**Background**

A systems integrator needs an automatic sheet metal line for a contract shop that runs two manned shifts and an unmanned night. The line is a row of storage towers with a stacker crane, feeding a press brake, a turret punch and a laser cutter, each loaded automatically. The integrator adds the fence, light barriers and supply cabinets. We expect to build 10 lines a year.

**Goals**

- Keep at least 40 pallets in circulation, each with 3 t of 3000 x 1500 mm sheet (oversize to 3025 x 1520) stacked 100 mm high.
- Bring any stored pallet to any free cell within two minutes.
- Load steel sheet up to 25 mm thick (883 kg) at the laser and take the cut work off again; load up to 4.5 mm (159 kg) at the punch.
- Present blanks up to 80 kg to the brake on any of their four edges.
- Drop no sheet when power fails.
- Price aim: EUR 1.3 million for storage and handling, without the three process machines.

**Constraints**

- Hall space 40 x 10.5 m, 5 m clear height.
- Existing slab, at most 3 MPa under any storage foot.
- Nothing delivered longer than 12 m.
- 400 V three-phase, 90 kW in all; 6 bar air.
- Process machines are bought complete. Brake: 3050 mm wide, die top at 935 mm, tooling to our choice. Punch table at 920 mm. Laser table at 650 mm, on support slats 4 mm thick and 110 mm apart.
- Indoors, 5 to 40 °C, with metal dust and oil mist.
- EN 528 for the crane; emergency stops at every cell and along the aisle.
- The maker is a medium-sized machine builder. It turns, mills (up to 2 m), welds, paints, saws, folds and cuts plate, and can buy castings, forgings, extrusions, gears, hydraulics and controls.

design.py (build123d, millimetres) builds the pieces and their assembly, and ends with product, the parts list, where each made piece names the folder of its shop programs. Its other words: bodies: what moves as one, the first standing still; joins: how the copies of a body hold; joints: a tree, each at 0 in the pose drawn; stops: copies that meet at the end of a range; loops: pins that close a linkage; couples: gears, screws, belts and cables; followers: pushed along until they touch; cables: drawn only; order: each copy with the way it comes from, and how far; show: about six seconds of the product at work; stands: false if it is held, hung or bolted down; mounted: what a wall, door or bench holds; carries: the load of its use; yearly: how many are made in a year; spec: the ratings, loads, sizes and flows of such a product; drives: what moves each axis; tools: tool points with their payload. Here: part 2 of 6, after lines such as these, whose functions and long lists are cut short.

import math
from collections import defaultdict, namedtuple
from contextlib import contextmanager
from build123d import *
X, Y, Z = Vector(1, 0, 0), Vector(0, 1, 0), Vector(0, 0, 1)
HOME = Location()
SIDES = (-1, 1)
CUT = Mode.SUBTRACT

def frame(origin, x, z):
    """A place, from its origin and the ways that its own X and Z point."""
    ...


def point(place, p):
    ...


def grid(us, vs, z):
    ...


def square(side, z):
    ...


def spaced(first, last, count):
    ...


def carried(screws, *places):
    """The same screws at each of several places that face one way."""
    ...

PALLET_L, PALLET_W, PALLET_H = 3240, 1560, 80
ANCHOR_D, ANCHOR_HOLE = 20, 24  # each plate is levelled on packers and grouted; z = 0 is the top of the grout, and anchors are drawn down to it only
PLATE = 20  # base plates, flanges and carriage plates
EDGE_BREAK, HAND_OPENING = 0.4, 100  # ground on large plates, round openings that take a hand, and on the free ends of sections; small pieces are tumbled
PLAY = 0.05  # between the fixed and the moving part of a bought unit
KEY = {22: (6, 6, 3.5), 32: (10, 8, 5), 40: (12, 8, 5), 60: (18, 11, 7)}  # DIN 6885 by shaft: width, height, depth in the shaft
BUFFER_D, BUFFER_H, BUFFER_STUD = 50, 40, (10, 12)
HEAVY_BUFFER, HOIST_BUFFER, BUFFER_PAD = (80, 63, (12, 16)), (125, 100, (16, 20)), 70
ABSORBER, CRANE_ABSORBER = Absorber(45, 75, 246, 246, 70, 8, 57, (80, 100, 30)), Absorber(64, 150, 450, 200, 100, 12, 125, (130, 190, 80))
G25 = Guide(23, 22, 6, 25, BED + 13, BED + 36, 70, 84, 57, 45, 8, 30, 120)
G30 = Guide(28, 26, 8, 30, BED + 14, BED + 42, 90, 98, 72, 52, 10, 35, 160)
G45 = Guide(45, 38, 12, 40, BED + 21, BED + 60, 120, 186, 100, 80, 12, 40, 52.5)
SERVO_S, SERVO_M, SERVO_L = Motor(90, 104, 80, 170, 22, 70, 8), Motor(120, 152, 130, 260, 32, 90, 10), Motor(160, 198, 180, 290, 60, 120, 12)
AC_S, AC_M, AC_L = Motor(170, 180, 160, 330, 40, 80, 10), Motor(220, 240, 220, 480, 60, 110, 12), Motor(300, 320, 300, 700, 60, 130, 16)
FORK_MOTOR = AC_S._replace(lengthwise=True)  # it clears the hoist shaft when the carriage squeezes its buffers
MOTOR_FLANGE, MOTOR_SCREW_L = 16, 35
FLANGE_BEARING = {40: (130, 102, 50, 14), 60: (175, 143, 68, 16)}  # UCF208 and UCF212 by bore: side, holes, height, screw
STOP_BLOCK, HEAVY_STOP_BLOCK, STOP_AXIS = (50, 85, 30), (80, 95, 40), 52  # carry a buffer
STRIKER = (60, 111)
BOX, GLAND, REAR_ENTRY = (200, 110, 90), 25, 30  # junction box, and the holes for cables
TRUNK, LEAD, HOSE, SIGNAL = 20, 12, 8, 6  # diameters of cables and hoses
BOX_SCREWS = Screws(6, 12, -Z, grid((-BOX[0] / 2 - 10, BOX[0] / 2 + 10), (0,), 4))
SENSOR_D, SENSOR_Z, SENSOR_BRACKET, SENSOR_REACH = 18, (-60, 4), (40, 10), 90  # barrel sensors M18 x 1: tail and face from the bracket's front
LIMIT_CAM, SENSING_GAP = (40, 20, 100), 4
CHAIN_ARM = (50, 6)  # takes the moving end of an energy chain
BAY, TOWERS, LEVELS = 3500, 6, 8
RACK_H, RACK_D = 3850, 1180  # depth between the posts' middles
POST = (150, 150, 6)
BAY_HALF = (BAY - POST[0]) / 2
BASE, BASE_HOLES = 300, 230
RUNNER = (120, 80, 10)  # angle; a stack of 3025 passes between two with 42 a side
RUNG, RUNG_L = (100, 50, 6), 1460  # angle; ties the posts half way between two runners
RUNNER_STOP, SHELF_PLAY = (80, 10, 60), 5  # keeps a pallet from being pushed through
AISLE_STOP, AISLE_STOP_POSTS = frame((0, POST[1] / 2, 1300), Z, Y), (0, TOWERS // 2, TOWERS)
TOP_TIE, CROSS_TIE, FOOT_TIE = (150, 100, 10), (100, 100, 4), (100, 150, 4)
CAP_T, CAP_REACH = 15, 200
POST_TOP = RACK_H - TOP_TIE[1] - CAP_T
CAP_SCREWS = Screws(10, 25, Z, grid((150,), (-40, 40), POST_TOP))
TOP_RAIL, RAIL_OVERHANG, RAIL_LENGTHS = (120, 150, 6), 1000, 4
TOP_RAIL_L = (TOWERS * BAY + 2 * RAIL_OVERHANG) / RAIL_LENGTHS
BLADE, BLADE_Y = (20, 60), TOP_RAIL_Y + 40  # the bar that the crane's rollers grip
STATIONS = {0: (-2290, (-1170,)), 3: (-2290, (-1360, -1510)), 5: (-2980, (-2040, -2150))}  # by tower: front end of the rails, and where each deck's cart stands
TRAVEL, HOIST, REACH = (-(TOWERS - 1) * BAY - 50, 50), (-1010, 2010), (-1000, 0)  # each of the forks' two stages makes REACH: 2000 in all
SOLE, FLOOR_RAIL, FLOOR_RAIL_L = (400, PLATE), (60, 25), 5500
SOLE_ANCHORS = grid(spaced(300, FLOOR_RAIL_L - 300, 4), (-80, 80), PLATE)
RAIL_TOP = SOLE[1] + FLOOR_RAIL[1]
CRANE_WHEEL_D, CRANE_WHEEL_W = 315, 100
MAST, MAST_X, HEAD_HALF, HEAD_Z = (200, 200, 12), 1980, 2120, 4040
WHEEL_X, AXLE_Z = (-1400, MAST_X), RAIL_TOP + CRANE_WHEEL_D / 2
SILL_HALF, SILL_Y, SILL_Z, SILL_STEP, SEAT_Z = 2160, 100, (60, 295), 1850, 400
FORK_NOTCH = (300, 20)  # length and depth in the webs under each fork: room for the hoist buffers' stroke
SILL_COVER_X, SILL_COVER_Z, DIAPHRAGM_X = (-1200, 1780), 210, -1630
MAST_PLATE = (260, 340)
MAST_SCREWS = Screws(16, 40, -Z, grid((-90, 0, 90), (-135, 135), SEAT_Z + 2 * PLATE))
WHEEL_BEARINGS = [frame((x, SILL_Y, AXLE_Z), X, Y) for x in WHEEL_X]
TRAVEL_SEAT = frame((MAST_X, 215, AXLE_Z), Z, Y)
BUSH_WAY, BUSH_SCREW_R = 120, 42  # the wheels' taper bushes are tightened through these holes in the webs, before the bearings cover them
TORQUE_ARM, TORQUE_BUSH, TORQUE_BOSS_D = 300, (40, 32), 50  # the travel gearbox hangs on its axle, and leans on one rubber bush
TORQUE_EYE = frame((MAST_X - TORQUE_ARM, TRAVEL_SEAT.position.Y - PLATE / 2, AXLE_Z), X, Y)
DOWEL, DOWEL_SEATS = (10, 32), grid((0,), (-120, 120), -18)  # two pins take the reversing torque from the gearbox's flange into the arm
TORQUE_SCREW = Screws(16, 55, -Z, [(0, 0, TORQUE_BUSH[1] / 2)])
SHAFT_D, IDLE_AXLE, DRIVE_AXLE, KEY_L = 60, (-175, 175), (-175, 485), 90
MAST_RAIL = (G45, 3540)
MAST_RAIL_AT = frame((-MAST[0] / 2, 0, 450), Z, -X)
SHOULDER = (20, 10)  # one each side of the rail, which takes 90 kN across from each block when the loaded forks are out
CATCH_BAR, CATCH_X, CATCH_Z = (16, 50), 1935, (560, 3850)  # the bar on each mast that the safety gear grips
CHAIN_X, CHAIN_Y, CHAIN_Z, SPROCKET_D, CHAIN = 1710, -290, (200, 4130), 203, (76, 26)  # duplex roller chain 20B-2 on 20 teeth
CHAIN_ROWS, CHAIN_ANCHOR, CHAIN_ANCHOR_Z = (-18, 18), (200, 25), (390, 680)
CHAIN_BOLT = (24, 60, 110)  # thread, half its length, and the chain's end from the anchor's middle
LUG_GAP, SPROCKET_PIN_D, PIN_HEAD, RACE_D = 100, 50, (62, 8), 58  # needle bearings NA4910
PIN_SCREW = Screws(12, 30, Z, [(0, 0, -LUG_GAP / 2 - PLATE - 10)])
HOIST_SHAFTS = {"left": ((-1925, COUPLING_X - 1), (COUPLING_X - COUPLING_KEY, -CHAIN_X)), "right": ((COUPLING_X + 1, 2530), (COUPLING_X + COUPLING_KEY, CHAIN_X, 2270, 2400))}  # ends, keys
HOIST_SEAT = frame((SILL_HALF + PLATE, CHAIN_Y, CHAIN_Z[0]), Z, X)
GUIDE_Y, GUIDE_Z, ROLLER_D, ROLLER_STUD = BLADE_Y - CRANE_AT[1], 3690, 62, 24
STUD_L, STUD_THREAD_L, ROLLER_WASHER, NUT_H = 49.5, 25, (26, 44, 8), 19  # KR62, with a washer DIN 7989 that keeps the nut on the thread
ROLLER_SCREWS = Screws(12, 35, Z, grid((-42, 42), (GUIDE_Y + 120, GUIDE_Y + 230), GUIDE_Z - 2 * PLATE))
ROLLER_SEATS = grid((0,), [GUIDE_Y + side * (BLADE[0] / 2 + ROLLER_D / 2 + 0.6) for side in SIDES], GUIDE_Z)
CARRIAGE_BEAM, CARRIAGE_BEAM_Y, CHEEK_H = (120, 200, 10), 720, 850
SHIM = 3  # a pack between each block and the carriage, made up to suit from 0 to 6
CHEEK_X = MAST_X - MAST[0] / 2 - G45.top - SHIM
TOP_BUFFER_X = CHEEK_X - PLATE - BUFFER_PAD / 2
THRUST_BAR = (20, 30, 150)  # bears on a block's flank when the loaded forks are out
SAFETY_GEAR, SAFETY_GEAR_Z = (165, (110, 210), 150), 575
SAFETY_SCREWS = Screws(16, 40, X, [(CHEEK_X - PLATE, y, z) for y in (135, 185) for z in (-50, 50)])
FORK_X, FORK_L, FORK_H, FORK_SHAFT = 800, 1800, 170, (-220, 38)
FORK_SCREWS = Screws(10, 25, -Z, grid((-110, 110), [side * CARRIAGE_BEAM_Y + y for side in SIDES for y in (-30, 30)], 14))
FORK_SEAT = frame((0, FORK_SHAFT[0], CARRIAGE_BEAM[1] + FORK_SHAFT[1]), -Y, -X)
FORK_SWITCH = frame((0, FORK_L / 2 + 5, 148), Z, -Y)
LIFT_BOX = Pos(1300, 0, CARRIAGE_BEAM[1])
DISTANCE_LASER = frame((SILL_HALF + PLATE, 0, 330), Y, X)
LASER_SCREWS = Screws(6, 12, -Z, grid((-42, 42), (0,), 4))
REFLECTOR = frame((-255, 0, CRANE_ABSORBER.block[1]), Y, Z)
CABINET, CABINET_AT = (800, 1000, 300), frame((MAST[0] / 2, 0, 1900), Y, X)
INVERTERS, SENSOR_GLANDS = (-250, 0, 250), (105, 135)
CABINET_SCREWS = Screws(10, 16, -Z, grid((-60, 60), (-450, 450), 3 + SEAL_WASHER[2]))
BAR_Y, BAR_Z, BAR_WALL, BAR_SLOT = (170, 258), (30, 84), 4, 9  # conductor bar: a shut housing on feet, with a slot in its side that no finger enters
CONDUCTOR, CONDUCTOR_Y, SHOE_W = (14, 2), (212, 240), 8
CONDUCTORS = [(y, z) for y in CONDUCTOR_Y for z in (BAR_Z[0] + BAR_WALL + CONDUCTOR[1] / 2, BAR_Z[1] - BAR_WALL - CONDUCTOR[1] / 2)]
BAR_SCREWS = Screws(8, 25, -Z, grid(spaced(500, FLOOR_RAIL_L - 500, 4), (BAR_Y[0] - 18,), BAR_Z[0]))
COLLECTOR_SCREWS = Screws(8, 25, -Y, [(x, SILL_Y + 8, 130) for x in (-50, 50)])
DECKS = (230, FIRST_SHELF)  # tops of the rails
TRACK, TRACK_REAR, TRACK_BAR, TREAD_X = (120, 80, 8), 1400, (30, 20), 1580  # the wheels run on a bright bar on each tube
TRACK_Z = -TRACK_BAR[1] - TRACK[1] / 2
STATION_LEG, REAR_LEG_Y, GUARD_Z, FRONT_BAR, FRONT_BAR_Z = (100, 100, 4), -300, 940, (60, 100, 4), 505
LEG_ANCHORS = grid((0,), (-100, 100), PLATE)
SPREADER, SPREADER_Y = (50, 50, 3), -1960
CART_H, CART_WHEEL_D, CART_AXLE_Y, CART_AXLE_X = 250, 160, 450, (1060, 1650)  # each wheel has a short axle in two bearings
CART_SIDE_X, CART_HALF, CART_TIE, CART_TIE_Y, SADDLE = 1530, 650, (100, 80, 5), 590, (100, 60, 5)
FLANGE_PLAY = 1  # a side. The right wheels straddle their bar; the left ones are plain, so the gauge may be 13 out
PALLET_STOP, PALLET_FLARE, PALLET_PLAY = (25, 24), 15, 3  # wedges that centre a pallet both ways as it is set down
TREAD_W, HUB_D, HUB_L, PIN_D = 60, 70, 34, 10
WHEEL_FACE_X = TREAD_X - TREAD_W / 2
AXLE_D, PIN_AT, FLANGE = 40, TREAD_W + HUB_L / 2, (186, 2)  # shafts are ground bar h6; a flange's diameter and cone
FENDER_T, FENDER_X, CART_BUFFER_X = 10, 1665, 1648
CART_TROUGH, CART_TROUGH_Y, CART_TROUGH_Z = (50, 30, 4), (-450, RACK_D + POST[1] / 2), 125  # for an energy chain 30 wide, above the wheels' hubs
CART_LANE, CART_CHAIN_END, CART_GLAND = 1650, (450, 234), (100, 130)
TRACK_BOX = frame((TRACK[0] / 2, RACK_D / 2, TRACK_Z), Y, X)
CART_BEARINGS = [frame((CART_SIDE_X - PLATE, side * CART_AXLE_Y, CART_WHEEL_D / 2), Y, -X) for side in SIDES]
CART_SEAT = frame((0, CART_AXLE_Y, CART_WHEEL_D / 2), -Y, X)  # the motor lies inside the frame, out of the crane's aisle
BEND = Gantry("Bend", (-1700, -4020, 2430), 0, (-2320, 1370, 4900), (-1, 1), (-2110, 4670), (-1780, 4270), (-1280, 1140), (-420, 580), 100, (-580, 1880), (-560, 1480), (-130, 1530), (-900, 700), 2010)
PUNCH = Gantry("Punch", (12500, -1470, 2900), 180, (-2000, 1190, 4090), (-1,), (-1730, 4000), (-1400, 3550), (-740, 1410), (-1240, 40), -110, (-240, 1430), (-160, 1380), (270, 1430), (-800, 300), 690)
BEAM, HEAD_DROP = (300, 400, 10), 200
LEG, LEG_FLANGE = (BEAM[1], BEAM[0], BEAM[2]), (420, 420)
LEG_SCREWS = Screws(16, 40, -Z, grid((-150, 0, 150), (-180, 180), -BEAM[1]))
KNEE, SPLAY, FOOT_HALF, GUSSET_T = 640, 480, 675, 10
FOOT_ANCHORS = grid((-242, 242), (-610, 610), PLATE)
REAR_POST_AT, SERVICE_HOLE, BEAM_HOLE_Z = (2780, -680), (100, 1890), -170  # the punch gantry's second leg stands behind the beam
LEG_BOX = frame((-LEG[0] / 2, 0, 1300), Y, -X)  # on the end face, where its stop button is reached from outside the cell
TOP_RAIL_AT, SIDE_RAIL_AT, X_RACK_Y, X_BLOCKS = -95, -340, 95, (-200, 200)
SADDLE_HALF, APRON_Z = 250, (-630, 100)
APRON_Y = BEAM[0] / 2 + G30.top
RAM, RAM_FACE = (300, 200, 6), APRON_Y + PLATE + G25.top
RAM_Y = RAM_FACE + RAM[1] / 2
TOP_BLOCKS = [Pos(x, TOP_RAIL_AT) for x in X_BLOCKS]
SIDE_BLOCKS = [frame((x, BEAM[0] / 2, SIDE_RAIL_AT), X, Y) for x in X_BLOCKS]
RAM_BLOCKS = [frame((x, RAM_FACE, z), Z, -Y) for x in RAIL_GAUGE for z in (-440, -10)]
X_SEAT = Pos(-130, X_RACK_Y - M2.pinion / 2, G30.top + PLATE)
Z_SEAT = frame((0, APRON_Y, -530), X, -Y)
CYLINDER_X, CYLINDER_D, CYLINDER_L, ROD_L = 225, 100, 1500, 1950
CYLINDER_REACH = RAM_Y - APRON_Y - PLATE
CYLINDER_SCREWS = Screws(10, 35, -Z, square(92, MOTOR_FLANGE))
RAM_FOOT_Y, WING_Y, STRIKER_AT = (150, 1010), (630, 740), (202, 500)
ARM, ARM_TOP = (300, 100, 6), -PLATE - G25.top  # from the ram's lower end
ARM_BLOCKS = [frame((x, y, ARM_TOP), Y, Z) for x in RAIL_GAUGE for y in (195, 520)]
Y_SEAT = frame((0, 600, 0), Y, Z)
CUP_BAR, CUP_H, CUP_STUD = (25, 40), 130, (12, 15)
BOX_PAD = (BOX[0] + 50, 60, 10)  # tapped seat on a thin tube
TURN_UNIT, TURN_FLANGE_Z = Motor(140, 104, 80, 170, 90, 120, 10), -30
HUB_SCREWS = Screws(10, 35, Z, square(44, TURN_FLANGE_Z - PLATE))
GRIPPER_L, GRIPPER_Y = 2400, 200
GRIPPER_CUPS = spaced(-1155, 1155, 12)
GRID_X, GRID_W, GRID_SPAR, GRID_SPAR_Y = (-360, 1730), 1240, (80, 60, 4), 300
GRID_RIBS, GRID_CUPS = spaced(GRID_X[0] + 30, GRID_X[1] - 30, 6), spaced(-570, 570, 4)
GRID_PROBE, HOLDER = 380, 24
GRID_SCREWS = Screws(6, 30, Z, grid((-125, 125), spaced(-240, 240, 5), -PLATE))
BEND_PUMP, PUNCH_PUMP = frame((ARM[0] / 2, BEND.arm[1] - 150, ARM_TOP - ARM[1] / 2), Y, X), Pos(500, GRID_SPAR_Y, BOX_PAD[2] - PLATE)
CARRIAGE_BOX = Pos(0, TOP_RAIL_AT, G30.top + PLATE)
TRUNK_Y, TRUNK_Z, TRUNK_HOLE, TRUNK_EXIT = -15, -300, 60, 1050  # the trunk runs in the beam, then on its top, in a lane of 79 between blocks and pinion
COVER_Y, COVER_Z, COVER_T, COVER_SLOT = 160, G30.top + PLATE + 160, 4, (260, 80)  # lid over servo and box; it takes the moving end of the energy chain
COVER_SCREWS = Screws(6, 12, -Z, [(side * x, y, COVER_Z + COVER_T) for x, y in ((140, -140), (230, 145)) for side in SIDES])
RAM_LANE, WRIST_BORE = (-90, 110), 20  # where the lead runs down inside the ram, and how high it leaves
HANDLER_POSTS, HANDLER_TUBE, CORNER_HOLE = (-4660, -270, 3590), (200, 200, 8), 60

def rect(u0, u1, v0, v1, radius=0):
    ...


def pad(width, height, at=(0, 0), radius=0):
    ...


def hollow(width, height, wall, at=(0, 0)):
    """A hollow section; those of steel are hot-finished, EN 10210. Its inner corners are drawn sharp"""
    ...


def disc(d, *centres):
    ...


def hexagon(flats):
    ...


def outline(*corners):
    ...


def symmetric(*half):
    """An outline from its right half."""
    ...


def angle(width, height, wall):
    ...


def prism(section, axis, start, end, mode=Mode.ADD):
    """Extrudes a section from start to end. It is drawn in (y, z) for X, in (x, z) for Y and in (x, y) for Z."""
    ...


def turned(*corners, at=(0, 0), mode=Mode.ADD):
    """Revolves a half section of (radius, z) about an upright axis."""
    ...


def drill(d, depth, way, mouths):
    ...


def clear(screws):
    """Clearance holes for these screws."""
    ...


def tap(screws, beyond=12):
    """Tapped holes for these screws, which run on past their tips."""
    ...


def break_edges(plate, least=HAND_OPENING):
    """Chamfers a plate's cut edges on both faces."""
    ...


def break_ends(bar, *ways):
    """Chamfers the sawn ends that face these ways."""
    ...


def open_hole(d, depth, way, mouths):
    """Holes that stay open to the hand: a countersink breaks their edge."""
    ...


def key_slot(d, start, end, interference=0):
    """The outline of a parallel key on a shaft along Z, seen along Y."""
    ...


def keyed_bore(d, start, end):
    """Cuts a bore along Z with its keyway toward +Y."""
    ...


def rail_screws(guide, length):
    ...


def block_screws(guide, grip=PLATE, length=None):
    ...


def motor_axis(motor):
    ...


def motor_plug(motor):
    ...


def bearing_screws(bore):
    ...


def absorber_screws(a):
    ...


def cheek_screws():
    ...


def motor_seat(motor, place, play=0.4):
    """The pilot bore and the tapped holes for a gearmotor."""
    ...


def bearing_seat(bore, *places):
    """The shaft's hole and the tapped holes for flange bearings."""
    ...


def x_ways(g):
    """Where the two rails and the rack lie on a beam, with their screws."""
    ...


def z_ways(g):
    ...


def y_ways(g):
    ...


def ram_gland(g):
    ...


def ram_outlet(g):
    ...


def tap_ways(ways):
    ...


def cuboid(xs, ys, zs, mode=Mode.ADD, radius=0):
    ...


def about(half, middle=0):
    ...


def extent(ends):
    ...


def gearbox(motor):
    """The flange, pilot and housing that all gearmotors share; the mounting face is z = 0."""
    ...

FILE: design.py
def make_gearmotor(motor, dowels=()):
    axis, tail = (0, motor_axis(motor)), motor.box / 2 + motor.length
    cowl = tail - 0.35 * motor.length
    fins = [(axis[0] + r * math.cos(a), axis[1] + r * math.sin(a)) for k in range(32) for r, a in [(motor.motor / 2 - 12 * (k % 2), k * math.pi / 16)]]
    with BuildPart() as gearmotor:
        gearbox(motor)
        prism(disc(0.7 * motor.motor, axis), X, 0, cowl)
        prism(outline(*fins), X, motor.box / 2 + 20, cowl - 5)
        prism(disc(motor.motor, axis), X, cowl, tail)  # cowl over brake, fan and encoder
        prism(disc(36, axis), X, tail, motor_plug(motor)[0])  # keyed hybrid plug
        prism(disc(motor.shaft + 20 + 2 * PLAY), Z, -5, motor.height, CUT)
        prism(disc(motor.shaft + 40 + 2 * PLAY), Z, 30 - PLAY, 70 + PLAY, CUT)
        for x, y, _ in dowels:
            drill(DOWEL[0], MOTOR_FLANGE, Z, [(x, y, 0)])
    return gearmotor.part


def make_hollow_shaft(motor, keyed=False):
    with BuildPart() as shaft:
        prism(disc(motor.shaft + 20), Z, -4, motor.height + 2)
        prism(disc(motor.shaft + 40), Z, 30, 70)
        prism(disc(motor.shaft + 50), Z, motor.height + 2, motor.height + 28)  # shrink disc
        if keyed:
            keyed_bore(motor.shaft, -4, motor.height + 28)
        else:
            prism(disc(motor.shaft), Z, -4, motor.height + 28, CUT)
    return shaft.part


def make_flange_bearing(bore):
    side, _, height, _ = FLANGE_BEARING[bore]
    with BuildPart() as housing:
        prism(pad(side, side, radius=14), Z, 0, MOTOR_FLANGE)
        prism(disc(0.8 * side), Z, MOTOR_FLANGE, height - 14)
        prism(disc(bore + 14 + 2 * PLAY), Z, 0, height, CUT)
        prism(disc(bore + 30 + 2 * PLAY), Z, 10 - PLAY, 28 + PLAY, CUT)
        clear(bearing_screws(bore))
    return housing.part


def make_inner_ring(bore):
    with BuildPart() as ring:
        prism(disc(bore + 14), Z, 2, FLANGE_BEARING[bore][2])
        prism(disc(bore + 30), Z, 10, 28)
        prism(disc(bore), Z, 0, FLANGE_BEARING[bore][2], CUT)
    return ring.part


def make_buffer_block(size=STOP_BLOCK, reach=BUFFER_H, stud=BUFFER_STUD):
    with BuildPart() as block:
        prism(rect(*about(size[0] / 2), 0, size[1]), X, -reach - size[2], -reach)
        drill(stud[0], size[2], -X, [(-reach, 0, STOP_AXIS)])
    return block.part


def make_heavy_buffer_block():
    return make_buffer_block(HEAVY_STOP_BLOCK, *HEAVY_BUFFER[1:])


def make_buffer_pad():
    with BuildPart() as seat:
        prism(pad(BUFFER_PAD, BUFFER_PAD), Z, -PLATE, 0)
    return seat.part


def absorber_block(a):
    width, height, length = a.block
    prism(rect(*about(width / 2), 0, height), X, -a.seat - length, -a.seat)
    tap(absorber_screws(a))


def make_absorber_block():
    with BuildPart() as block:
        absorber_block(ABSORBER)
    return block.part


def make_sensor_bracket():
    width, thickness = SENSOR_BRACKET
    with BuildPart() as bracket:
        prism(rect(-SENSOR_REACH, width / 2, *about(width / 2)), Z, -thickness, 0)
        drill(SENSOR_D, thickness, -Z, [(0, 0, 0)])
    return bracket.part


def make_limit_cam():
    with BuildPart() as cam:
        prism(rect(*about(LIMIT_CAM[0] / 2), 0, LIMIT_CAM[1]), X, 0, LIMIT_CAM[2])
    return cam.part


def make_cart_chain_arm():
    with BuildPart() as arm:
        prism(pad(*CHAIN_ARM), Z, 0, FENDER_X - CART_SIDE_X + (PLATE - SADDLE[0]) / 2)
    return arm.part


def make_striker():
    with BuildPart() as striker:
        prism(rect(-STRIKER[0] / 2, STRIKER[0] / 2, -STRIKER[1], 0), Y, -PLATE / 2, PLATE / 2)
    return striker.part


def make_junction_box(size=BOX):
    with BuildPart() as box:
        prism(pad(BOX[0] + 40, 40), Z, 0, 4)
        prism(pad(*size[:2], radius=8), Z, 0, size[2])
        clear(BOX_SCREWS)
    return box.part


def make_supply_box():
    with BuildPart() as box:
        add(make_junction_box())
        drill(TRUNK + 1, REAR_ENTRY, Z, [(0, 0, 0)])
    return box.part


def make_grommet():
    r, bore = GLAND / 2 + 0.3, LEAD / 2
    with BuildPart() as grommet:
        turned((bore, -6), (r - 0.5, -6), (r, -5), (r, 0), (r + 4, 0), (r + 4, 3), (bore, 3))
    return grommet.part


def make_bush(hole):
    with BuildPart() as bush:
        turned((hole / 2 - 2, -10), (hole / 2 - 0.5, -10), (hole / 2 + 0.3, -9), (hole / 2 + 0.3, 0), (hole / 2 - 2, 0))
    return bush.part


def make_stop_button():
    with BuildPart() as button:
        turned((0, 0), (15, 0), (15, 10), (11, 10), (11, 20), (20, 20), (20, 28), (14, 33), (0, 34))
    return button.part


def make_cross_pin():
    with BuildPart() as pin:
        prism(disc(PIN_D + 0.08), Y, -HUB_D / 2, HUB_D / 2)  # drawn solid and nearly closed
        chamfer(pin.edges().filter_by(GeomType.CIRCLE), 1)
    return pin.part


# ---- Rack


def make_tube_cap(tube):
    """Ends half way across the wall, which leaves room for the seam."""
    width, height, wall = tube
    with BuildPart() as cap:
        prism(pad(width - wall, height - wall, radius=wall), Z, 0, 5)
    return cap.part


def make_rack_base_plate():
    with BuildPart() as plate:
        prism(pad(BASE, BASE, radius=10), Z, 0, PLATE)
        drill(ANCHOR_HOLE, PLATE, -Z, square(BASE_HOLES, PLATE) + [(0, 0, PLATE)])
        break_edges(plate)
    return plate.part


def make_rack_post():
    with BuildPart() as post:
        prism(hollow(*POST), Z, PLATE, POST_TOP)
        tap(carried(BOX_SCREWS, AISLE_STOP))
    return post.part


def make_post_cap():
    with BuildPart() as cap:
        prism(pad(2 * CAP_REACH, POST[1], radius=6), Z, POST_TOP, POST_TOP + CAP_T)
        clear(carried(CAP_SCREWS, HOME, Rot(Z=180)))
        break_edges(cap)
    return cap.part


def make_end_post_cap():
    with BuildPart() as cap:
        prism(rect(-POST[0] / 2, CAP_REACH, -POST[1] / 2, POST[1] / 2, 6), Z, POST_TOP, POST_TOP + CAP_T)
        clear(CAP_SCREWS)
    return cap.part


def make_runner():
    with BuildPart() as runner:
        prism(angle(*RUNNER), Y, *about(PALLET_W / 2 + 20))
        break_ends(runner, -Y, Y)
    return runner.part


def make_rung():
    with BuildPart() as rung:
        prism(angle(*RUNG), Y, *about(RUNG_L / 2))
        break_ends(rung, -Y, Y)
    return rung.part


def make_runner_stop():
    with BuildPart() as stop:
        prism(pad(*RUNNER_STOP[:2]), Z, 0, RUNNER_STOP[2])
    return stop.part


def make_top_tie():
    with BuildPart() as tie:
        prism(hollow(*TOP_TIE, (0, RACK_H - TOP_TIE[1] / 2)), X, -BAY / 2 + 1, BAY / 2 - 1)
        tap(carried(CAP_SCREWS, Pos(-BAY / 2, 0), Pos(BAY / 2, 0) * Rot(Z=180)))
        break_ends(tie, -X, X)
    return tie.part


def make_cross_tie():
    with BuildPart() as tie:
        prism(hollow(*CROSS_TIE), Y, TOP_TIE[0] / 2, RACK_D - TOP_TIE[0] / 2)
        break_ends(tie, -Y, Y)
    return tie.part


def make_foot_tie():
    with BuildPart() as tie:
        prism(hollow(*FOOT_TIE), X, -BAY_HALF, BAY_HALF)
    return tie.part


def make_top_rail():
    with BuildPart() as rail:
        prism(hollow(*TOP_RAIL), X, 0, TOP_RAIL_L)
        break_ends(rail, -X, X)
    return rail.part


def make_top_rail_cap():
    return make_tube_cap(TOP_RAIL)


def make_top_guide_bar():
    with BuildPart() as bar:
        prism(pad(*BLADE), X, 0, TOP_RAIL_L)
        break_ends(bar, -X, X)
    return bar.part


# ---- Stacker crane


def make_rail_sole():
    with BuildPart() as sole:
        prism(pad(*SOLE, (0, SOLE[1] / 2)), X, 0, FLOOR_RAIL_L)
        drill(ANCHOR_HOLE, PLATE, -Z, SOLE_ANCHORS)
        tap(BAR_SCREWS)
        break_ends(sole, -X, X)
    return sole.part


def make_floor_rail():
    with BuildPart() as rail:
        prism(pad(*FLOOR_RAIL, (0, RAIL_TOP - FLOOR_RAIL[1] / 2)), X, 0, FLOOR_RAIL_L)
        break_ends(rail, -X, X)
    return rail.part


def make_crane_buffer_block():
    a = CRANE_ABSORBER
    with BuildPart() as block:
        absorber_block(a)
        drill(a.d + 2, a.block[2], -X, [(-a.seat, 0, a.axis)])
        tap(carried(LASER_SCREWS, REFLECTOR))
    return block.part


def make_distance_laser():
    with BuildPart() as laser:
        prism(pad(100, 40), Z, 0, 4)
        prism(pad(60, 60, radius=6), Z, 0, 90)
        prism(disc(36), Z, 87, 90, CUT)  # lens
        clear(LASER_SCREWS)
    return laser.part


def make_reflector():
    with BuildPart() as reflector:
        prism(outline((-20, 0), (25, 0), (25, 155), (21, 155), (21, 4), (-20, 4)), X, *about(60))
        clear(LASER_SCREWS)
    return reflector.part


def make_sill_web():
    (near, far), depth, top = about(FORK_NOTCH[0] / 2, FORK_X), FORK_NOTCH[1], SILL_Z[1]
    notch = [(far + depth, top), (far, top - depth), (near, top - depth), (near - depth, top)]
    with BuildPart() as web:
        prism(symmetric((SILL_HALF, SILL_Z[0]), (SILL_HALF, SEAT_Z), (SILL_STEP, SEAT_Z), (SILL_STEP - 20, top), *notch), Y, SILL_Y - PLATE, SILL_Y)
        drill(BUSH_WAY, PLATE, -Y, [place.position for place in WHEEL_BEARINGS])
        tap(carried(bearing_screws(SHAFT_D), *WHEEL_BEARINGS))
        tap(COLLECTOR_SCREWS)
        break_edges(web)
    return web.part


def make_sill_cover():
    with BuildPart() as cover:
        prism(rect(*SILL_COVER_X, PLATE - SILL_Y, SILL_Y - PLATE), Z, SILL_COVER_Z - PLATE, SILL_COVER_Z)
        drill(HOIST_BUFFER[2][0], PLATE, -Z, grid((-FORK_X, FORK_X), (0,), SILL_COVER_Z))
        break_edges(cover)
    return cover.part


def make_sill_diaphragm():
    with BuildPart() as plate:
        prism(rect(PLATE - SILL_Y, SILL_Y - PLATE, *SILL_Z), X, DIAPHRAGM_X, DIAPHRAGM_X + PLATE)
    return plate.part


def make_sill_end_plate():
    with BuildPart() as plate:
        prism(rect(CHAIN_Y - 200, SILL_Y + PLATE, 55, SEAT_Z, 8), X, SILL_HALF, SILL_HALF + PLATE)
        motor_seat(AC_L, HOIST_SEAT)
        tap(carried(LASER_SCREWS, DISTANCE_LASER), PLATE)
        break_edges(plate)
    return plate.part


def make_travel_motor_plate():
    face, half = TRAVEL_SEAT.position.Y, [(152, 110), (-152, 110), (-152, 55), (-TORQUE_ARM - 45, 42)]
    with BuildPart() as plate:
        prism(outline(*[(MAST_X + u, AXLE_Z + side * v) for side in SIDES for u, v in half[::side]]), Y, face - PLATE, face)
        fillet(plate.edges().filter_by(Axis.Y), 15)
        motor_seat(AC_M, TRAVEL_SEAT, play=1)  # the pins locate the gearbox, not its pilot
        drill(DOWEL[0], PLATE, -Y, [point(TRAVEL_SEAT, (x, y, 0)) for x, y, _ in DOWEL_SEATS])  # H7
        drill(TORQUE_BUSH[0], PLATE, -Y, [point(TORQUE_EYE, (0, 0, PLATE / 2))])
        break_edges(plate)
    return plate.part


def make_torque_boss():
    with BuildPart() as boss:
        prism(disc(TORQUE_BOSS_D), Z, SILL_Y - TORQUE_EYE.position.Y, -TORQUE_BUSH[1] / 2)
        tap(TORQUE_SCREW)
    return boss.part


def make_torque_bush():
    d, length = TORQUE_BUSH
    with BuildPart() as bush:
        prism(disc(d + 0.06), Z, *about(PLATE / 2))
        chamfer(bush.edges().filter_by(GeomType.CIRCLE), 1)
        prism(disc(26), Z, *about(length / 2))
        prism(disc(TORQUE_SCREW.d + 0.3), Z, *about(length / 2), CUT)
    return bush.part


def make_hoist_bracket():
    with BuildPart() as bracket:
        prism(rect(CHAIN_Y - 105, -SILL_Y, SILL_Z[0], SILL_Z[1]), X, 0, PLATE)
        bearing_seat(SHAFT_D, frame((0, CHAIN_Y, CHAIN_Z[0]), Y, -X))
    return bracket.part


def make_mast_seat():
    with BuildPart() as seat:
        prism(pad(*MAST_PLATE, radius=8), Z, SEAT_Z, SEAT_Z + PLATE)
        tap(MAST_SCREWS)
        break_edges(seat)
    return seat.part


def make_mast_foot():
    with BuildPart() as foot:
        prism(pad(*MAST_PLATE, radius=8), Z, SEAT_Z + PLATE, SEAT_Z + 2 * PLATE)
        clear(MAST_SCREWS)
        break_edges(foot)
    return foot.part


def make_mast():
    with BuildPart() as mast:
        prism(hollow(*MAST), Z, SEAT_Z + 2 * PLATE, HEAD_Z - 2 * PLATE)
        tap(carried(rail_screws(*MAST_RAIL), MAST_RAIL_AT))
        tap(carried(CABINET_SCREWS, CABINET_AT))
    return mast.part


def make_rail_shoulder():
    with BuildPart() as bar:
        prism(rect(*about(SHOULDER[0] / 2), 0, SHOULDER[1]), X, 0, MAST_RAIL[1])
    return bar.part


def make_catch_bar():
    with BuildPart() as bar:
        prism(pad(*CATCH_BAR), Z, *CATCH_Z)
        break_ends(bar, -Z, Z)
    return bar.part


def make_safety_gear():
    reach, ys, height = SAFETY_GEAR
    with BuildPart() as gear:  # its wedges are drawn open, as part of the housing
        cuboid((CHEEK_X, CHEEK_X + reach), ys, about(height / 2), radius=6)
        cuboid(about(CATCH_BAR[0] / 2 + 4, CATCH_X), (0, MAST[1] / 2 + CATCH_BAR[1] + 5), about(height), CUT)
        tap(SAFETY_SCREWS)
    return gear.part


def make_block_shim():
    with BuildPart() as shim:
        prism(pad(140, G45.block_w - 2), Z, G45.top, G45.top + SHIM)
        clear(block_screws(G45))
    return shim.part


def make_head_beam():
    with BuildPart() as beam:
        prism(hollow(*MAST, (0, HEAD_Z + MAST[1] / 2)), X, -HEAD_HALF, HEAD_HALF)
        drill(HEAVY_BUFFER[2][0], PLATE, Z, grid(about(TOP_BUFFER_X), (0,), HEAD_Z))
        break_ends(beam, -X, X)
    return beam.part


def make_tube_cap_200():
    return make_tube_cap(HANDLER_TUBE)


def make_sprocket_lug():
    back, nose = -MAST[1] / 2, CHAIN_Y - 65
    with BuildPart() as lug:
        prism(outline((back, HEAD_Z + 10), (back, HEAD_Z + MAST[1] - 10), (nose, CHAIN_Z[1] + 55), (nose, CHAIN_Z[1] - 55)), X, -PLATE / 2, PLATE / 2)
        prism(disc(SPROCKET_PIN_D + 0.3, (CHAIN_Y, CHAIN_Z[1])), X, -PLATE, PLATE, CUT)
    return lug.part


def make_sprocket_pin():
    r, half = SPROCKET_PIN_D / 2, LUG_GAP / 2 + PLATE
    with BuildPart() as pin:
        turned((0, -half), (r - 1, -half), (r, 1 - half), (r, half), (PIN_HEAD[0] / 2, half), (PIN_HEAD[0] / 2, half + PIN_HEAD[1]), (0, half + PIN_HEAD[1]))
        tap(PIN_SCREW, 10)
    return pin.part


def make_pin_end_plate():
    with BuildPart() as plate:
        prism(disc(SPROCKET_PIN_D + 20), Z, PIN_SCREW.seats[0][2], -LUG_GAP / 2 - PLATE)
        clear(PIN_SCREW)
    return plate.part


def sprocket_rim():
    """The chain's seat, as wide as the whole chain, and the hub between the lugs."""
    prism(disc(SPROCKET_D - CHAIN[1]), Z, -CHAIN[0] / 2, CHAIN[0] / 2)
    prism(disc(110), Z, 1 - LUG_GAP / 2, LUG_GAP / 2 - 1)


def make_head_sprocket():
    with BuildPart() as sprocket:
        sprocket_rim()
        prism(disc(RACE_D + 2 * PLAY), Z, -LUG_GAP, LUG_GAP, CUT)
    return sprocket.part


def make_sprocket_inner_ring():
    with BuildPart() as ring:  # both hardened rings and their spacers are drawn as one
        prism(disc(RACE_D), Z, *about(LUG_GAP / 2 - 0.5))
        prism(disc(SPROCKET_PIN_D - 0.03), Z, *about(LUG_GAP), CUT)
    return ring.part


def make_drive_sprocket():
    with BuildPart() as sprocket:
        sprocket_rim()
        keyed_bore(SHAFT_D, -LUG_GAP, LUG_GAP)
    return sprocket.part


def make_thrust_bar():
    with BuildPart() as bar:
        prism(pad(*THRUST_BAR[:2]), Z, *about(THRUST_BAR[2] / 2))
    return bar.part


def make_chain_anchor():
    strand = CHAIN_Y + SPROCKET_D / 2
    with BuildPart() as plate:
        prism(rect(CHAIN_X - CHAIN[0] / 2 - 10, CHEEK_X - PLATE, *about(CHAIN_ANCHOR[0] / 2, strand)), Z, *about(CHAIN_ANCHOR[1] / 2))
        drill(CHAIN_BOLT[0] + 2, CHAIN_ANCHOR[1], -Z, [(CHAIN_X, strand, CHAIN_ANCHOR[1] / 2)])
    return plate.part


def make_chain_bolt():
    d, half, end = CHAIN_BOLT
    with BuildPart() as bolt:
        prism(disc(d), Z, *about(half))
        prism(pad(CHAIN[0], 30, radius=4), Z, half, end)  # takes the chain's last pin
    return bolt.part


def make_guide_arm():
    top, back = GUIDE_Z - 2 * PLATE, -MAST[1] / 2
    with BuildPart() as arm:
        prism(outline((back, 3080), (back, 3360), (GUIDE_Y + 260, top), (GUIDE_Y + 90, top), (GUIDE_Y + 90, top - 60)), X, -PLATE / 2, PLATE / 2)
        break_edges(arm)
    return arm.part


def make_guide_arm_flange():
    with BuildPart() as flange:
        prism(rect(-70, 70, GUIDE_Y + 90, GUIDE_Y + 260, 8), Z, GUIDE_Z - 2 * PLATE, GUIDE_Z - PLATE)
        drill(15, PLATE, Z, ROLLER_SCREWS.seats)  # wide, to set the masts plumb
    return flange.part


def make_roller_plate():
    with BuildPart() as plate:
        prism(rect(-70, 70, GUIDE_Y - 75, GUIDE_Y + 260, 8), Z, GUIDE_Z - PLATE, GUIDE_Z)
        drill(ROLLER_STUD, PLATE, -Z, ROLLER_SEATS)  # H7
        tap(ROLLER_SCREWS)
        break_edges(plate)
    return plate.part


def make_top_guide_roller():
    with BuildPart() as roller:  # its ring, which turns, is drawn as one with the stud
        prism(disc(ROLLER_STUD), Z, -STUD_L, 0)
        prism(disc(44), Z, 0, 4)
        prism(disc(ROLLER_D), Z, 4, 33)
    return roller.part


def make_nut():
    with BuildPart() as nut:
        prism(hexagon(36), Z, -NUT_H, 0)
        prism(disc(ROLLER_STUD), Z, -NUT_H, 0, CUT)
    return nut.part


def make_crane_wheel():
    r, half, tread = CRANE_WHEEL_D / 2, CRANE_WHEEL_W / 2, FLOOR_RAIL[0] / 2 + 1
    side = [(0, 75), (55, 75), (60, 20), (r - 35, 20), (r - 30, half), (r + 17, half), (r + 17, tread + 2), (r, tread)]
    with BuildPart() as wheel:
        turned(*side, *[(radius, -z) for radius, z in reversed(side)])
        keyed_bore(SHAFT_D, -80, 80)
        drill(9, 10, -Z, grid(about(BUSH_SCREW_R), (0,), 75))  # sockets of the bush's screws
    return wheel.part


def keyed_bar(bar, ends, keys=(0,)):
    prism(disc(SHAFT_D), Z, *ends)
    break_ends(bar, -Z, Z)
    for key in keys:
        prism(key_slot(SHAFT_D, *about(KEY_L / 2, key)), Y, SHAFT_D / 2 - KEY[SHAFT_D][2], SHAFT_D, CUT)


def make_crane_drive_axle():
    with BuildPart() as axle:
        keyed_bar(axle, DRIVE_AXLE)
    return axle.part


def make_crane_idle_axle():
    with BuildPart() as axle:
        keyed_bar(axle, IDLE_AXLE)
    return axle.part


def make_hoist_shaft_left():
    with BuildPart() as shaft:
        keyed_bar(shaft, *HOIST_SHAFTS["left"])
    return shaft.part


def make_hoist_shaft_right():
    with BuildPart() as shaft:
        keyed_bar(shaft, *HOIST_SHAFTS["right"])
    return shaft.part


def make_carriage_beam():
    with BuildPart() as beam:
        prism(hollow(*CARRIAGE_BEAM, (0, CARRIAGE_BEAM[1] / 2)), X, PLATE - CHEEK_X, CHEEK_X - PLATE)
        tap(carried(FORK_SCREWS, *[Pos(side * FORK_X, -CARRIAGE_BEAM_Y, CARRIAGE_BEAM[1]) for side in SIDES]))
        tap(carried(BOX_SCREWS, LIFT_BOX))
    return beam.part


def make_carriage_cheek():
    edge = CARRIAGE_BEAM_Y + 80
    with BuildPart() as cheek:
        prism(symmetric((350, 220), (480, 0), (edge, 0), (edge, 260), (280, CHEEK_H)), X, CHEEK_X - PLATE, CHEEK_X)
        clear(cheek_screws())
        clear(carried(SAFETY_SCREWS, *[Pos(0, 0, SAFETY_GEAR_Z) * Rot(X=turn) for turn in (0, 180)]))
        break_edges(cheek)
    return cheek.part

def make_extractor_motor_plate():
    _, y, z = FORK_SEAT.position
    beam = CARRIAGE_BEAM[0] / 2 - CARRIAGE_BEAM_Y
    with BuildPart() as plate:
        prism(outline((beam, 20), (y - 160, z - 85), (y + 112, z - 85), (y + 112, z + 85), (y - 160, z + 85), (beam, 190)), X, 0, PLATE)
        motor_seat(FORK_MOTOR, FORK_SEAT)
        break_edges(plate)
    return plate.part


def make_extractor_shaft():
    with BuildPart() as shaft:
        prism(disc(AXLE_D), Z, -FORK_X - 60, FORK_X + 60)
        break_ends(shaft, -Z, Z)
    return shaft.part


def fork_head(play=0):
    return symmetric((30 + play, 14), (30 + play, 80 - play), (48 + play, 80 - play), (48 + play, 112 + play))


def fork_wings(play=0):
    return symmetric((62 + play, 62), (62 + play, 108 - play), (76 + play, 108 - play), (76 + play, 146 + play))


def make_fork_base():
    with BuildPart() as base:
        prism(rect(-130, 130, 0, 14), Y, -FORK_L / 2, FORK_L / 2)
        prism(fork_head(), Y, -FORK_L / 2, FORK_L / 2)
        prism(rect(-60, 60, 0, FORK_H - 5), Y, FORK_L / 2, FORK_L / 2 + 15)  # home stop
        prism(disc(44, FORK_SHAFT), X, -40, 40, CUT)
        prism(disc(70 + 2 * PLAY, FORK_SHAFT), X, -20 - PLAY, 20 + PLAY, CUT)
        drill(SENSOR_D, 15, Y, [(0, FORK_L / 2, FORK_SWITCH.position.Z)])
        clear(FORK_SCREWS)
    return base.part


def make_fork_pinion():
    with BuildPart() as pinion:
        prism(disc(70), Z, -20, 20)
        prism(disc(43.9), Z, 20, 31)
        prism(disc(47.8), Z, 31, 58)
        prism(disc(AXLE_D), Z, -20, 58, CUT)
    return pinion.part


def make_fork_middle_section():
    with BuildPart() as middle:
        prism(fork_wings(), Y, -FORK_L / 2, FORK_L / 2)
        prism(fork_head(PLAY), Y, -FORK_L, FORK_L, CUT)
        prism(rect(-11, 11, 136, 150), Y, FORK_L / 2 - 40 + REACH[0], FORK_L, CUT)  # groove for the top section's stop
    return middle.part


def make_fork_top_section():
    with BuildPart() as top:
        prism(rect(-90, 90, 88, FORK_H), Y, -FORK_L / 2, FORK_L / 2)
        prism(fork_wings(PLAY), Y, -FORK_L, FORK_L, CUT)
        prism(rect(-10, 10, 137, 150), Y, FORK_L / 2 - 40, FORK_L / 2)
    return top.part


def make_crane_cabinet():
    width, height, depth = CABINET
    with BuildPart() as cabinet:
        prism(pad(width, height), Z, 0, depth)
        prism(pad(width - 4, height - 4), Z, 3, depth, CUT)
        drill(TRUNK + 1, 5, Y, grid(INVERTERS, (-height / 2,), 110))  # cable glands
        drill(SIGNAL + 1, 5, Y, grid(SENSOR_GLANDS, (-height / 2,), 110))
        drill(LEAD + 1, 5, -X, [(width / 2, 450, 150)])
        clear(CABINET_SCREWS)
    return cabinet.part


def make_washer(bore, d, thickness):
    with BuildPart() as washer:
        prism(disc(d), Z, -thickness, 0)
        prism(disc(bore), Z, -thickness, 0, CUT)
    return washer.part


def make_cabinet_door():
    width, height, depth = CABINET
    with BuildPart() as door:
        prism(pad(width, height), Z, depth, depth + 3)
        prism(pad(24, 140, (width / 2 - 50, 0), 6), Z, depth, depth + 25)
        prism(disc(60, (0, 250)), Z, depth, depth + 35)  # main switch
    return door.part


def make_inverter():
    with BuildPart() as inverter:
        prism(pad(170, 380, radius=6), Z, 3, 230)
        prism(pad(80, 110, (0, 90)), Z, 230, 242)
    return inverter.part


def make_safety_controller():
    with BuildPart() as controller:
        prism(pad(560, 35), Z, 3, 10)  # top-hat rail
        for x in spaced(-220, 220, 5):
            prism(pad(100, 120, (x, 0)), Z, 10, 125)
    return controller.part


def bar_room(across, high):
    """The conductor bar's section, less so much on each side."""
    return rect(BAR_Y[0] + across, BAR_Y[1] - across, BAR_Z[0] + high, BAR_Z[1] - high)


def shoes(y, width):
    return pad(width, extent(BAR_Z) - 2 * (BAR_WALL + CONDUCTOR[1]), (y, sum(BAR_Z) / 2))


def make_conductor_bar():
    with BuildPart() as bar:
        prism(bar_room(0, 0), X, 0, FLOOR_RAIL_L)
        prism(bar_room(BAR_WALL, BAR_WALL), X, 0, FLOOR_RAIL_L, CUT)
        prism(pad(3 * BAR_WALL, BAR_SLOT, (BAR_Y[0], sum(BAR_Z) / 2)), X, 0, FLOOR_RAIL_L, CUT)
        for seat in CONDUCTORS:  # lipped grooves
            prism(pad(CONDUCTOR[0] + 4, CONDUCTOR[1] + 4, seat), X, 0, FLOOR_RAIL_L)
            prism(pad(*CONDUCTOR, seat), X, 0, FLOOR_RAIL_L, CUT)
        for y in CONDUCTOR_Y:
            prism(shoes(y, SHOE_W + 2), X, 0, FLOOR_RAIL_L, CUT)
        for x, y, z in BAR_SCREWS.seats:  # feet, with slots in which the bar can grow
            cuboid(about(22, x), (y - 14, BAR_Y[1]), (PLATE, z))
            prism(pad(22, 9, (x, y), 4), Z, PLATE, z, CUT)
    return bar.part


def make_conductor():
    with BuildPart() as strip:
        prism(pad(*CONDUCTOR), X, 0, FLOOR_RAIL_L)
    return strip.part


def make_conductor_end_cap():
    with BuildPart() as cap:
        prism(pad(extent(BAR_Y) + 6, extent(BAR_Z) + 6, radius=3), Z, -20, 20)
        prism(pad(extent(BAR_Y) - 0.1, extent(BAR_Z) - 0.1), Z, -20, 0, CUT)  # pushed over the housing
    return cap.part


def make_current_collector():
    low, high = about(BAR_SLOT / 2 - 2, sum(BAR_Z) / 2)
    with BuildPart() as collector:
        prism(bar_room(BAR_WALL + 2, 3 * BAR_WALL), X, -70, 70)  # trolley with four sprung shoes
        for y in CONDUCTOR_Y:
            prism(shoes(y, SHOE_W), X, -40, 40)
        prism(outline((SILL_Y, 65), (140, low), (BAR_Y[0] + 10, low), (BAR_Y[0] + 10, high), (160, high), (160, 95), (SILL_Y + 8, 95), (SILL_Y + 8, 150), (SILL_Y, 150)), X, -70, 70)
        clear(COLLECTOR_SCREWS)
    return collector.part


# ---- Transfer stations and carts


def make_track(front):
    with BuildPart() as track:
        prism(hollow(*TRACK, (0, TRACK_Z)), Y, front, TRACK_REAR)
        tap(carried(BOX_SCREWS, TRACK_BOX))
        break_ends(track, -Y, Y)
    return track.part


def make_cart_rail():
    return make_track(STATIONS[3][0])


def make_long_cart_rail():
    return make_track(STATIONS[5][0])


def make_running_bar(front=STATIONS[3][0]):
    with BuildPart() as bar:
        prism(pad(*TRACK_BAR, (0, -TRACK_BAR[1] / 2)), Y, front, TRACK_REAR)
        break_ends(bar, -Y, Y)
    return bar.part


def make_long_running_bar():
    return make_running_bar(STATIONS[5][0])


def make_cart_trough():
    with BuildPart() as trough:
        prism(angle(*CART_TROUGH), X, *CART_TROUGH_Y)
        break_ends(trough, -X, X)
    return trough.part


def make_guard(front):
    with BuildPart() as guard:
        prism(hollow(*STATION_LEG, (0, GUARD_Z + STATION_LEG[1] / 2)), Y, front, -POST[1] / 2)
        break_ends(guard, -Y)
    return guard.part


def make_station_guard():
    return make_guard(STATIONS[3][0])


def make_long_station_guard():
    return make_guard(STATIONS[5][0])


def make_station_leg():
    with BuildPart() as leg:
        prism(hollow(*STATION_LEG), Z, PLATE, GUARD_Z)
        break_ends(leg, Z)
    return leg.part


def make_short_station_leg():
    with BuildPart() as leg:
        prism(hollow(*STATION_LEG), Z, PLATE, DECKS[0])
    return leg.part


def make_tube_cap_100():
    return make_tube_cap(STATION_LEG)


def make_cart_rail_cap():
    return make_tube_cap(TRACK)


def make_station_foot():
    with BuildPart() as foot:
        prism(pad(116, 280, radius=10), Z, 0, PLATE)
        drill(ANCHOR_HOLE, PLATE, -Z, LEG_ANCHORS + [(0, 0, PLATE)])
    return foot.part


def make_station_front_bar():
    with BuildPart() as bar:
        prism(hollow(*FRONT_BAR), X, -BAY_HALF, BAY_HALF)
    return bar.part


def make_rail_spreader():
    with BuildPart() as bar:
        prism(hollow(*SPREADER), X, TRACK[0] - BAY_HALF, BAY_HALF - TRACK[0])
    return bar.part


def make_cart_side():
    top = CART_H - SADDLE[1]
    with BuildPart() as side:
        prism(symmetric((CART_HALF, 6), (CART_HALF, 130), (CART_HALF + 120, top)), X, CART_SIDE_X - PLATE, CART_SIDE_X)
        bearing_seat(AXLE_D, *CART_BEARINGS)
        drill(GLAND, PLATE, -X, [(CART_SIDE_X, *CART_GLAND)])
        break_edges(side)
    return side.part


def make_cart_bearing_plate():
    with BuildPart() as plate:
        prism(rect(*about(CART_TIE_Y - CART_TIE[0] / 2), 6, CART_WHEEL_D - 6), X, CART_SIDE_X - PLATE, CART_SIDE_X)
        bearing_seat(AXLE_D, *CART_BEARINGS)
        break_edges(plate)
    return plate.part


def make_cart_saddle():
    with BuildPart() as saddle:
        prism(hollow(*SADDLE, (CART_SIDE_X - PLATE / 2, CART_H - SADDLE[1] / 2)), Y, *about(PALLET_W / 2 + PALLET_PLAY + PALLET_STOP[0] + 7))
        break_ends(saddle, -Y, Y)
    return saddle.part


def make_pallet_stop():
    width, height = PALLET_STOP
    with BuildPart() as stop:
        prism(outline((0, 0), (width, 0), (width, height), (PALLET_FLARE, height), (0, 6)), Y, *about(PLATE / 2))
    return stop.part


def make_cart_tie():
    with BuildPart() as tie:
        prism(hollow(*CART_TIE, (0, 70)), X, PLATE - CART_SIDE_X, CART_SIDE_X - PLATE)
    return tie.part


def make_cart_fender():
    with BuildPart() as fender:
        prism(rect(CART_SIDE_X - PLATE - 10, FENDER_X, 10, 110, 5), Y, 0, FENDER_T)
    return fender.part


def make_cart_motor_plate():
    with BuildPart() as plate:
        prism(rect(CART_AXLE_Y - 90, CART_TIE_Y - CART_TIE[0] / 2, CART_WHEEL_D / 2 - 110, CART_WHEEL_D / 2 + 110, 8), X, -PLATE, 0)
        motor_seat(AC_S, CART_SEAT)
    return plate.part


def make_cart_axle():
    with BuildPart() as axle:
        prism(disc(AXLE_D), Z, CART_AXLE_X[0] + 1 - WHEEL_FACE_X, CART_AXLE_X[1] - WHEEL_FACE_X)
        prism(disc(PIN_D, (0, PIN_AT)), Y, -HUB_D, HUB_D, CUT)
        break_ends(axle, -Z, Z)
    return axle.part


def make_cart_drive_shaft():
    with BuildPart() as shaft:
        prism(disc(AXLE_D), Z, *about(CART_AXLE_X[0] - 1))
        break_ends(shaft, -Z, Z)
    return shaft.part


def wheel_rim(flanged):
    """The rim's corners as (radius, z), from the inner face outward."""
    r, low = CART_WHEEL_D / 2, (TREAD_W - TRACK_BAR[0]) / 2 - FLANGE_PLAY
    if flanged:
        tip, lip = FLANGE[0] / 2, low - FLANGE[1]
        flange = [(tip - EDGE_BREAK, 0), (tip, EDGE_BREAK), (tip, lip - EDGE_BREAK), (tip - EDGE_BREAK, lip), (r, low)]
        return [*flange, *[(radius, TREAD_W - z) for radius, z in reversed(flange)]]
    return [(r - 2, 0), (r, 2), (r, TREAD_W - 2), (r - 2, TREAD_W)]


def make_cart_wheel(flanged=True):
    end = TREAD_W + HUB_L
    with BuildPart() as wheel:
        turned((AXLE_D / 2 + 1, 0), *wheel_rim(flanged), (HUB_D / 2, TREAD_W), (HUB_D / 2, end - 1), (HUB_D / 2 - 1, end), (AXLE_D / 2, end), (AXLE_D / 2, 1))
        fillet(wheel.edges().filter_by(GeomType.CIRCLE).filter_by_position(Axis.Z, TREAD_W - 0.1, TREAD_W + 0.1).sort_by(SortBy.RADIUS)[0], 1)
        prism(disc(PIN_D, (0, PIN_AT)), Y, -HUB_D, HUB_D, CUT)
    return wheel.part


def make_plain_cart_wheel():
    return make_cart_wheel(flanged=False)


# ---- Light gantry robots


def make_leg_base_plate():
    edge, (lug, y, _) = LEG[0] / 2 + 10, FOOT_ANCHORS[-1]
    quarter = [(edge, y - 40), (lug + 36, y - 40), (lug + 36, y + 40), (edge, y + 40), (edge, FOOT_HALF)]
    with BuildPart() as plate:
        prism(symmetric(*[(u, -v) for u, v in reversed(quarter)], *quarter), Z, 0, PLATE)
        fillet(plate.edges().filter_by(Axis.Z), 10)
        drill(ANCHOR_HOLE, PLATE, -Z, FOOT_ANCHORS + [(0, 0, PLATE)])
        break_edges(plate)
    return plate.part


def make_foot_gusset():
    with BuildPart() as gusset:
        prism(outline((0, 0), (SPLAY, 0), (0, KNEE)), X, -GUSSET_T / 2, GUSSET_T / 2)
        break_edges(gusset)
    return gusset.part


def make_foot_cover():
    with BuildPart() as cover:
        prism(pad(LEG[0] - 2 * LEG[2], math.hypot(SPLAY, KNEE)), Z, 0, 5)
        break_edges(cover)
    return cover.part


def make_leg(height, hole=False):
    with BuildPart() as leg:
        prism(hollow(*LEG), Z, PLATE, height)
        if hole:
            open_hole(SERVICE_HOLE[0], PLATE, -Y, [(0, LEG[1] / 2, SERVICE_HOLE[1])])
            break_ends(leg, Z)
        else:
            tap(carried(BOX_SCREWS, LEG_BOX))
            drill(GLAND, PLATE, X, [LEG_BOX.position])
    return leg.part


def make_bend_gantry_leg():
    return make_leg(BEND.at[2] - BEAM[1] - 2 * PLATE)


def make_punch_gantry_leg():
    return make_leg(PUNCH.at[2] - BEAM[1] - 2 * PLATE)


def make_punch_gantry_post():
    return make_leg(PUNCH.at[2], hole=True)


def make_post_lid():
    with BuildPart() as lid:
        prism(pad(LEG[0] - 6, LEG[1] - 6, radius=8), Z, 0, 5)
        prism(disc(SERVICE_HOLE[0]), Z, 0, 5, CUT)
        break_edges(lid)
    return lid.part


def make_post_bracket():
    with BuildPart() as bracket:
        prism(hollow(*LEG, (0, -BEAM[1] / 2)), Y, LEG[1] / 2, -REAR_POST_AT[1] - BEAM[0] / 2)
        break_ends(bracket, -Y, Y)
    return bracket.part


def make_leg_flange():
    with BuildPart() as flange:
        prism(pad(*LEG_FLANGE, radius=10), Z, -BEAM[1] - 2 * PLATE, -BEAM[1] - PLATE)
        drill(SERVICE_HOLE[0], PLATE, -Z, [(0, 0, -BEAM[1] - PLATE)])
        tap(LEG_SCREWS)
        break_edges(flange)
    return flange.part


def make_head_flange():
    with BuildPart() as flange:
        prism(pad(*LEG_FLANGE, radius=10), Z, -BEAM[1] - PLATE, -BEAM[1])
        drill(SERVICE_HOLE[0], PLATE, -Z, [(0, 0, -BEAM[1])])
        clear(LEG_SCREWS)
        break_edges(flange)
    return flange.part


def make_beam_head():
    mitre = Plane((0, 0, -HEAD_DROP / 2), z_dir=(HEAD_DROP, 0, LEG[0]))
    with BuildPart() as head:
        prism(hollow(*LEG), Z, -BEAM[1], 0)
        split(bisect_by=mitre.offset(-EDGE_BREAK), keep=Keep.BOTTOM)
        extrude(head.faces().filter_by(mitre), amount=EDGE_BREAK, taper=45)  # the mitre's broken edges
        drill(GLAND, PLATE, X, [(-LEG[0] / 2, 0, TRUNK_Z)])
    return head.part


def make_head_cover():
    with BuildPart() as cover:
        prism(pad(round(math.hypot(LEG[0], HEAD_DROP)) - 7, LEG[1] - 6, radius=8), Z, 0, 5)
        break_edges(cover)
    return cover.part


def make_beam_end_cap():
    with BuildPart() as cap:
        prism(pad(BEAM[0] - 6, BEAM[1] - 6, (0, -BEAM[1] / 2), 8), X, 0, 5)
        prism(disc(SERVICE_HOLE[0], (0, -BEAM[1] / 2)), X, 0, 5, CUT)
        break_edges(cap)
    return cap.part


def make_beam(g, half):
    """One of the two lengths that are butt welded into a beam"""
    with BuildPart() as beam:
        prism(hollow(*BEAM, (0, -BEAM[1] / 2)), X, *g.beam[half:half + 2])
        tap_ways(x_ways(g))
        drill(TRUNK_HOLE, PLATE, -Z, [(TRUNK_EXIT, TRUNK_Y, 0)])
        if g is PUNCH:
            open_hole(SERVICE_HOLE[0], PLATE, -Y, [(REAR_POST_AT[0], BEAM[0] / 2, BEAM_HOLE_Z)])
        break_ends(beam, -X, X)
    return beam.part


def make_bend_beam_first_half():
    return make_beam(BEND, 0)


def make_bend_beam_second_half():
    return make_beam(BEND, 1)


def make_punch_beam_first_half():
    return make_beam(PUNCH, 0)


def make_punch_beam_second_half():
    return make_beam(PUNCH, 1)


def make_carriage_top_plate():
    with BuildPart() as plate:
        prism(rect(-SADDLE_HALF, SADDLE_HALF, -BEAM[0] / 2 - 5, APRON_Y), Z, G30.top, G30.top + PLATE)
        clear(carried(block_screws(G30), *TOP_BLOCKS))
        motor_seat(SERVO_M, X_SEAT)
        tap(carried(BOX_SCREWS, CARRIAGE_BOX))
        break_edges(plate)
    return plate.part


def make_cover_post():
    with BuildPart() as post:
        prism(disc(PLATE), Z, G30.top + PLATE, COVER_Z)
        tap(COVER_SCREWS._replace(seats=[(0, 0, COVER_Z + COVER_T)]))
    return post.part


def make_carriage_cover():
    with BuildPart() as cover:
        prism(pad(2 * SADDLE_HALF, 2 * COVER_Y, radius=10), Z, COVER_Z, COVER_Z + COVER_T)
        prism(pad(*COVER_SLOT, (0, TOP_RAIL_AT + 20), 10), Z, COVER_Z, COVER_Z + COVER_T, CUT)
        clear(COVER_SCREWS)
        break_edges(cover)
    return cover.part


def make_carriage_apron():
    with BuildPart() as apron:
        prism(rect(-SADDLE_HALF, SADDLE_HALF, *APRON_Z, 10), Y, APRON_Y, APRON_Y + PLATE)
        clear(carried(block_screws(G30), *SIDE_BLOCKS))
        clear(carried(block_screws(G25), *RAM_BLOCKS))
        motor_seat(SERVO_M, Z_SEAT)
        break_edges(apron)
    return apron.part


def make_cylinder_bracket():
    with BuildPart() as bracket:
        prism(rect(-65, 65, -CYLINDER_REACH, 65), Z, -PLATE, 0)
        prism(disc(45), Z, -PLATE, 0, CUT)
        tap(CYLINDER_SCREWS)
    return bracket.part


def make_balance_cylinder():
    r, top = CYLINDER_D / 2, CYLINDER_L
    with BuildPart() as barrel:
        prism(pad(120, 120, radius=10), Z, 0, MOTOR_FLANGE)
        turned((0, 0), (r + 4, 0), (r + 4, 60), (r - 3, 60), (r - 3, top - 60), (r + 4, top - 60), (r + 4, top), (0, top))
        turned((0, 0), (12.5 + PLAY, 0), (12.5 + PLAY, 30), (40, 30), (40, top - 30), (0, top - 30), mode=CUT)
        clear(CYLINDER_SCREWS)
    return barrel.part


def make_balance_piston_rod():
    with BuildPart() as rod:
        turned((0, -PLATE), (8, -PLATE), (8, 0), (12.5, 0), (12.5, ROD_L - 30), (40 - PLAY, ROD_L - 30), (40 - PLAY, ROD_L), (0, ROD_L))
    return rod.part


def make_ram(g):
    with BuildPart() as ram:
        prism(hollow(*RAM, (0, RAM_Y)), Z, *g.ram)
        tap_ways(z_ways(g))
        drill(GLAND, PLATE, X, [ram_gland(g)])
        drill(GLAND, PLATE, -Y, [ram_outlet(g)])
        break_ends(ram, Z)
    return ram.part


def make_bend_ram():
    return make_ram(BEND)


def make_punch_ram():
    return make_ram(PUNCH)


def make_ram_foot():
    half, wing, (rear, front) = RAM[0] / 2, CYLINDER_X + 35, RAM_FOOT_Y
    with BuildPart() as foot:
        prism(outline((-half, rear), (half, rear), (wing, RAM_Y - 50), (wing, WING_Y[0]), (half, WING_Y[1]), (half - 40, front), (40 - half, front), (-half, WING_Y[1])), Z, -PLATE, 0)
        clear(carried(block_screws(G25), *ARM_BLOCKS))
        motor_seat(SERVO_S, Y_SEAT)
        prism(pad(RAM[0] - 40, RAM[1] - 40, (0, RAM_Y), 20), Z, -PLATE, 0, CUT)  # hand hole for the cable
        drill(16, PLATE, -Z, [(CYLINDER_X, RAM_Y, 0)])
        break_edges(foot)
    return foot.part


def make_bend_arm():
    with BuildPart() as arm:
        prism(hollow(*ARM, (0, ARM_TOP - ARM[1] / 2)), Y, *BEND.arm)
        tap_ways(y_ways(BEND))
        tap(carried(BOX_SCREWS, BEND_PUMP))
        break_ends(arm, -Y, Y)
    return arm.part


def make_punch_arm():
    with BuildPart() as arm:
        prism(hollow(*ARM, (0, ARM_TOP - ARM[1] / 2)), Y, *PUNCH.arm)
        tap_ways(y_ways(PUNCH))
        tap(carried(GRID_SCREWS, Pos(0, PUNCH.tool, ARM_TOP - ARM[1])))
        break_ends(arm, -Y, Y)
    return arm.part


def make_wrist_plate():
    with BuildPart() as plate:
        prism(rect(-130, 130, -330, 110, 20), Z, -PLATE, 0)
        motor_seat(TURN_UNIT, HOME)
        break_edges(plate)
    return plate.part


def make_wrist_flange():
    with BuildPart() as flange:
        prism(disc(TURN_UNIT.shaft), Z, TURN_FLANGE_Z, 68)
        prism(disc(TURN_UNIT.shaft + 20), Z, 20, 50)
        prism(disc(WRIST_BORE), Z, TURN_FLANGE_Z, 68, CUT)
        tap(HUB_SCREWS, 6)
    return flange.part


def make_gripper_hub():
    with BuildPart() as hub:
        prism(pad(200, 2 * GRIPPER_Y + 40, radius=10), Z, TURN_FLANGE_Z - PLATE, TURN_FLANGE_Z)
        drill(WRIST_BORE, PLATE, -Z, [(0, 0, TURN_FLANGE_Z)])
        clear(HUB_SCREWS)
        break_edges(hub)
    return hub.part


def make_cup_bar(length, cups):
    with BuildPart() as bar:
        prism(pad(*CUP_BAR, (0, -CUP_BAR[1] / 2)), X, -length / 2, length / 2)
        drill(CUP_STUD[0], CUP_STUD[1] + 8, Z, grid(cups, (0,), -CUP_BAR[1]))
        break_ends(bar, -X, X)
    return bar.part


def make_gripper_bar():
    return make_cup_bar(GRIPPER_L, GRIPPER_CUPS)


def make_cup_frame_rib():
    return make_cup_bar(GRID_W, [*GRID_CUPS, GRID_PROBE])


def make_box_pad():
    with BuildPart() as seat:
        prism(pad(*BOX_PAD[:2]), Z, -BOX_PAD[2], 0)
        tap(BOX_SCREWS)
    return seat.part
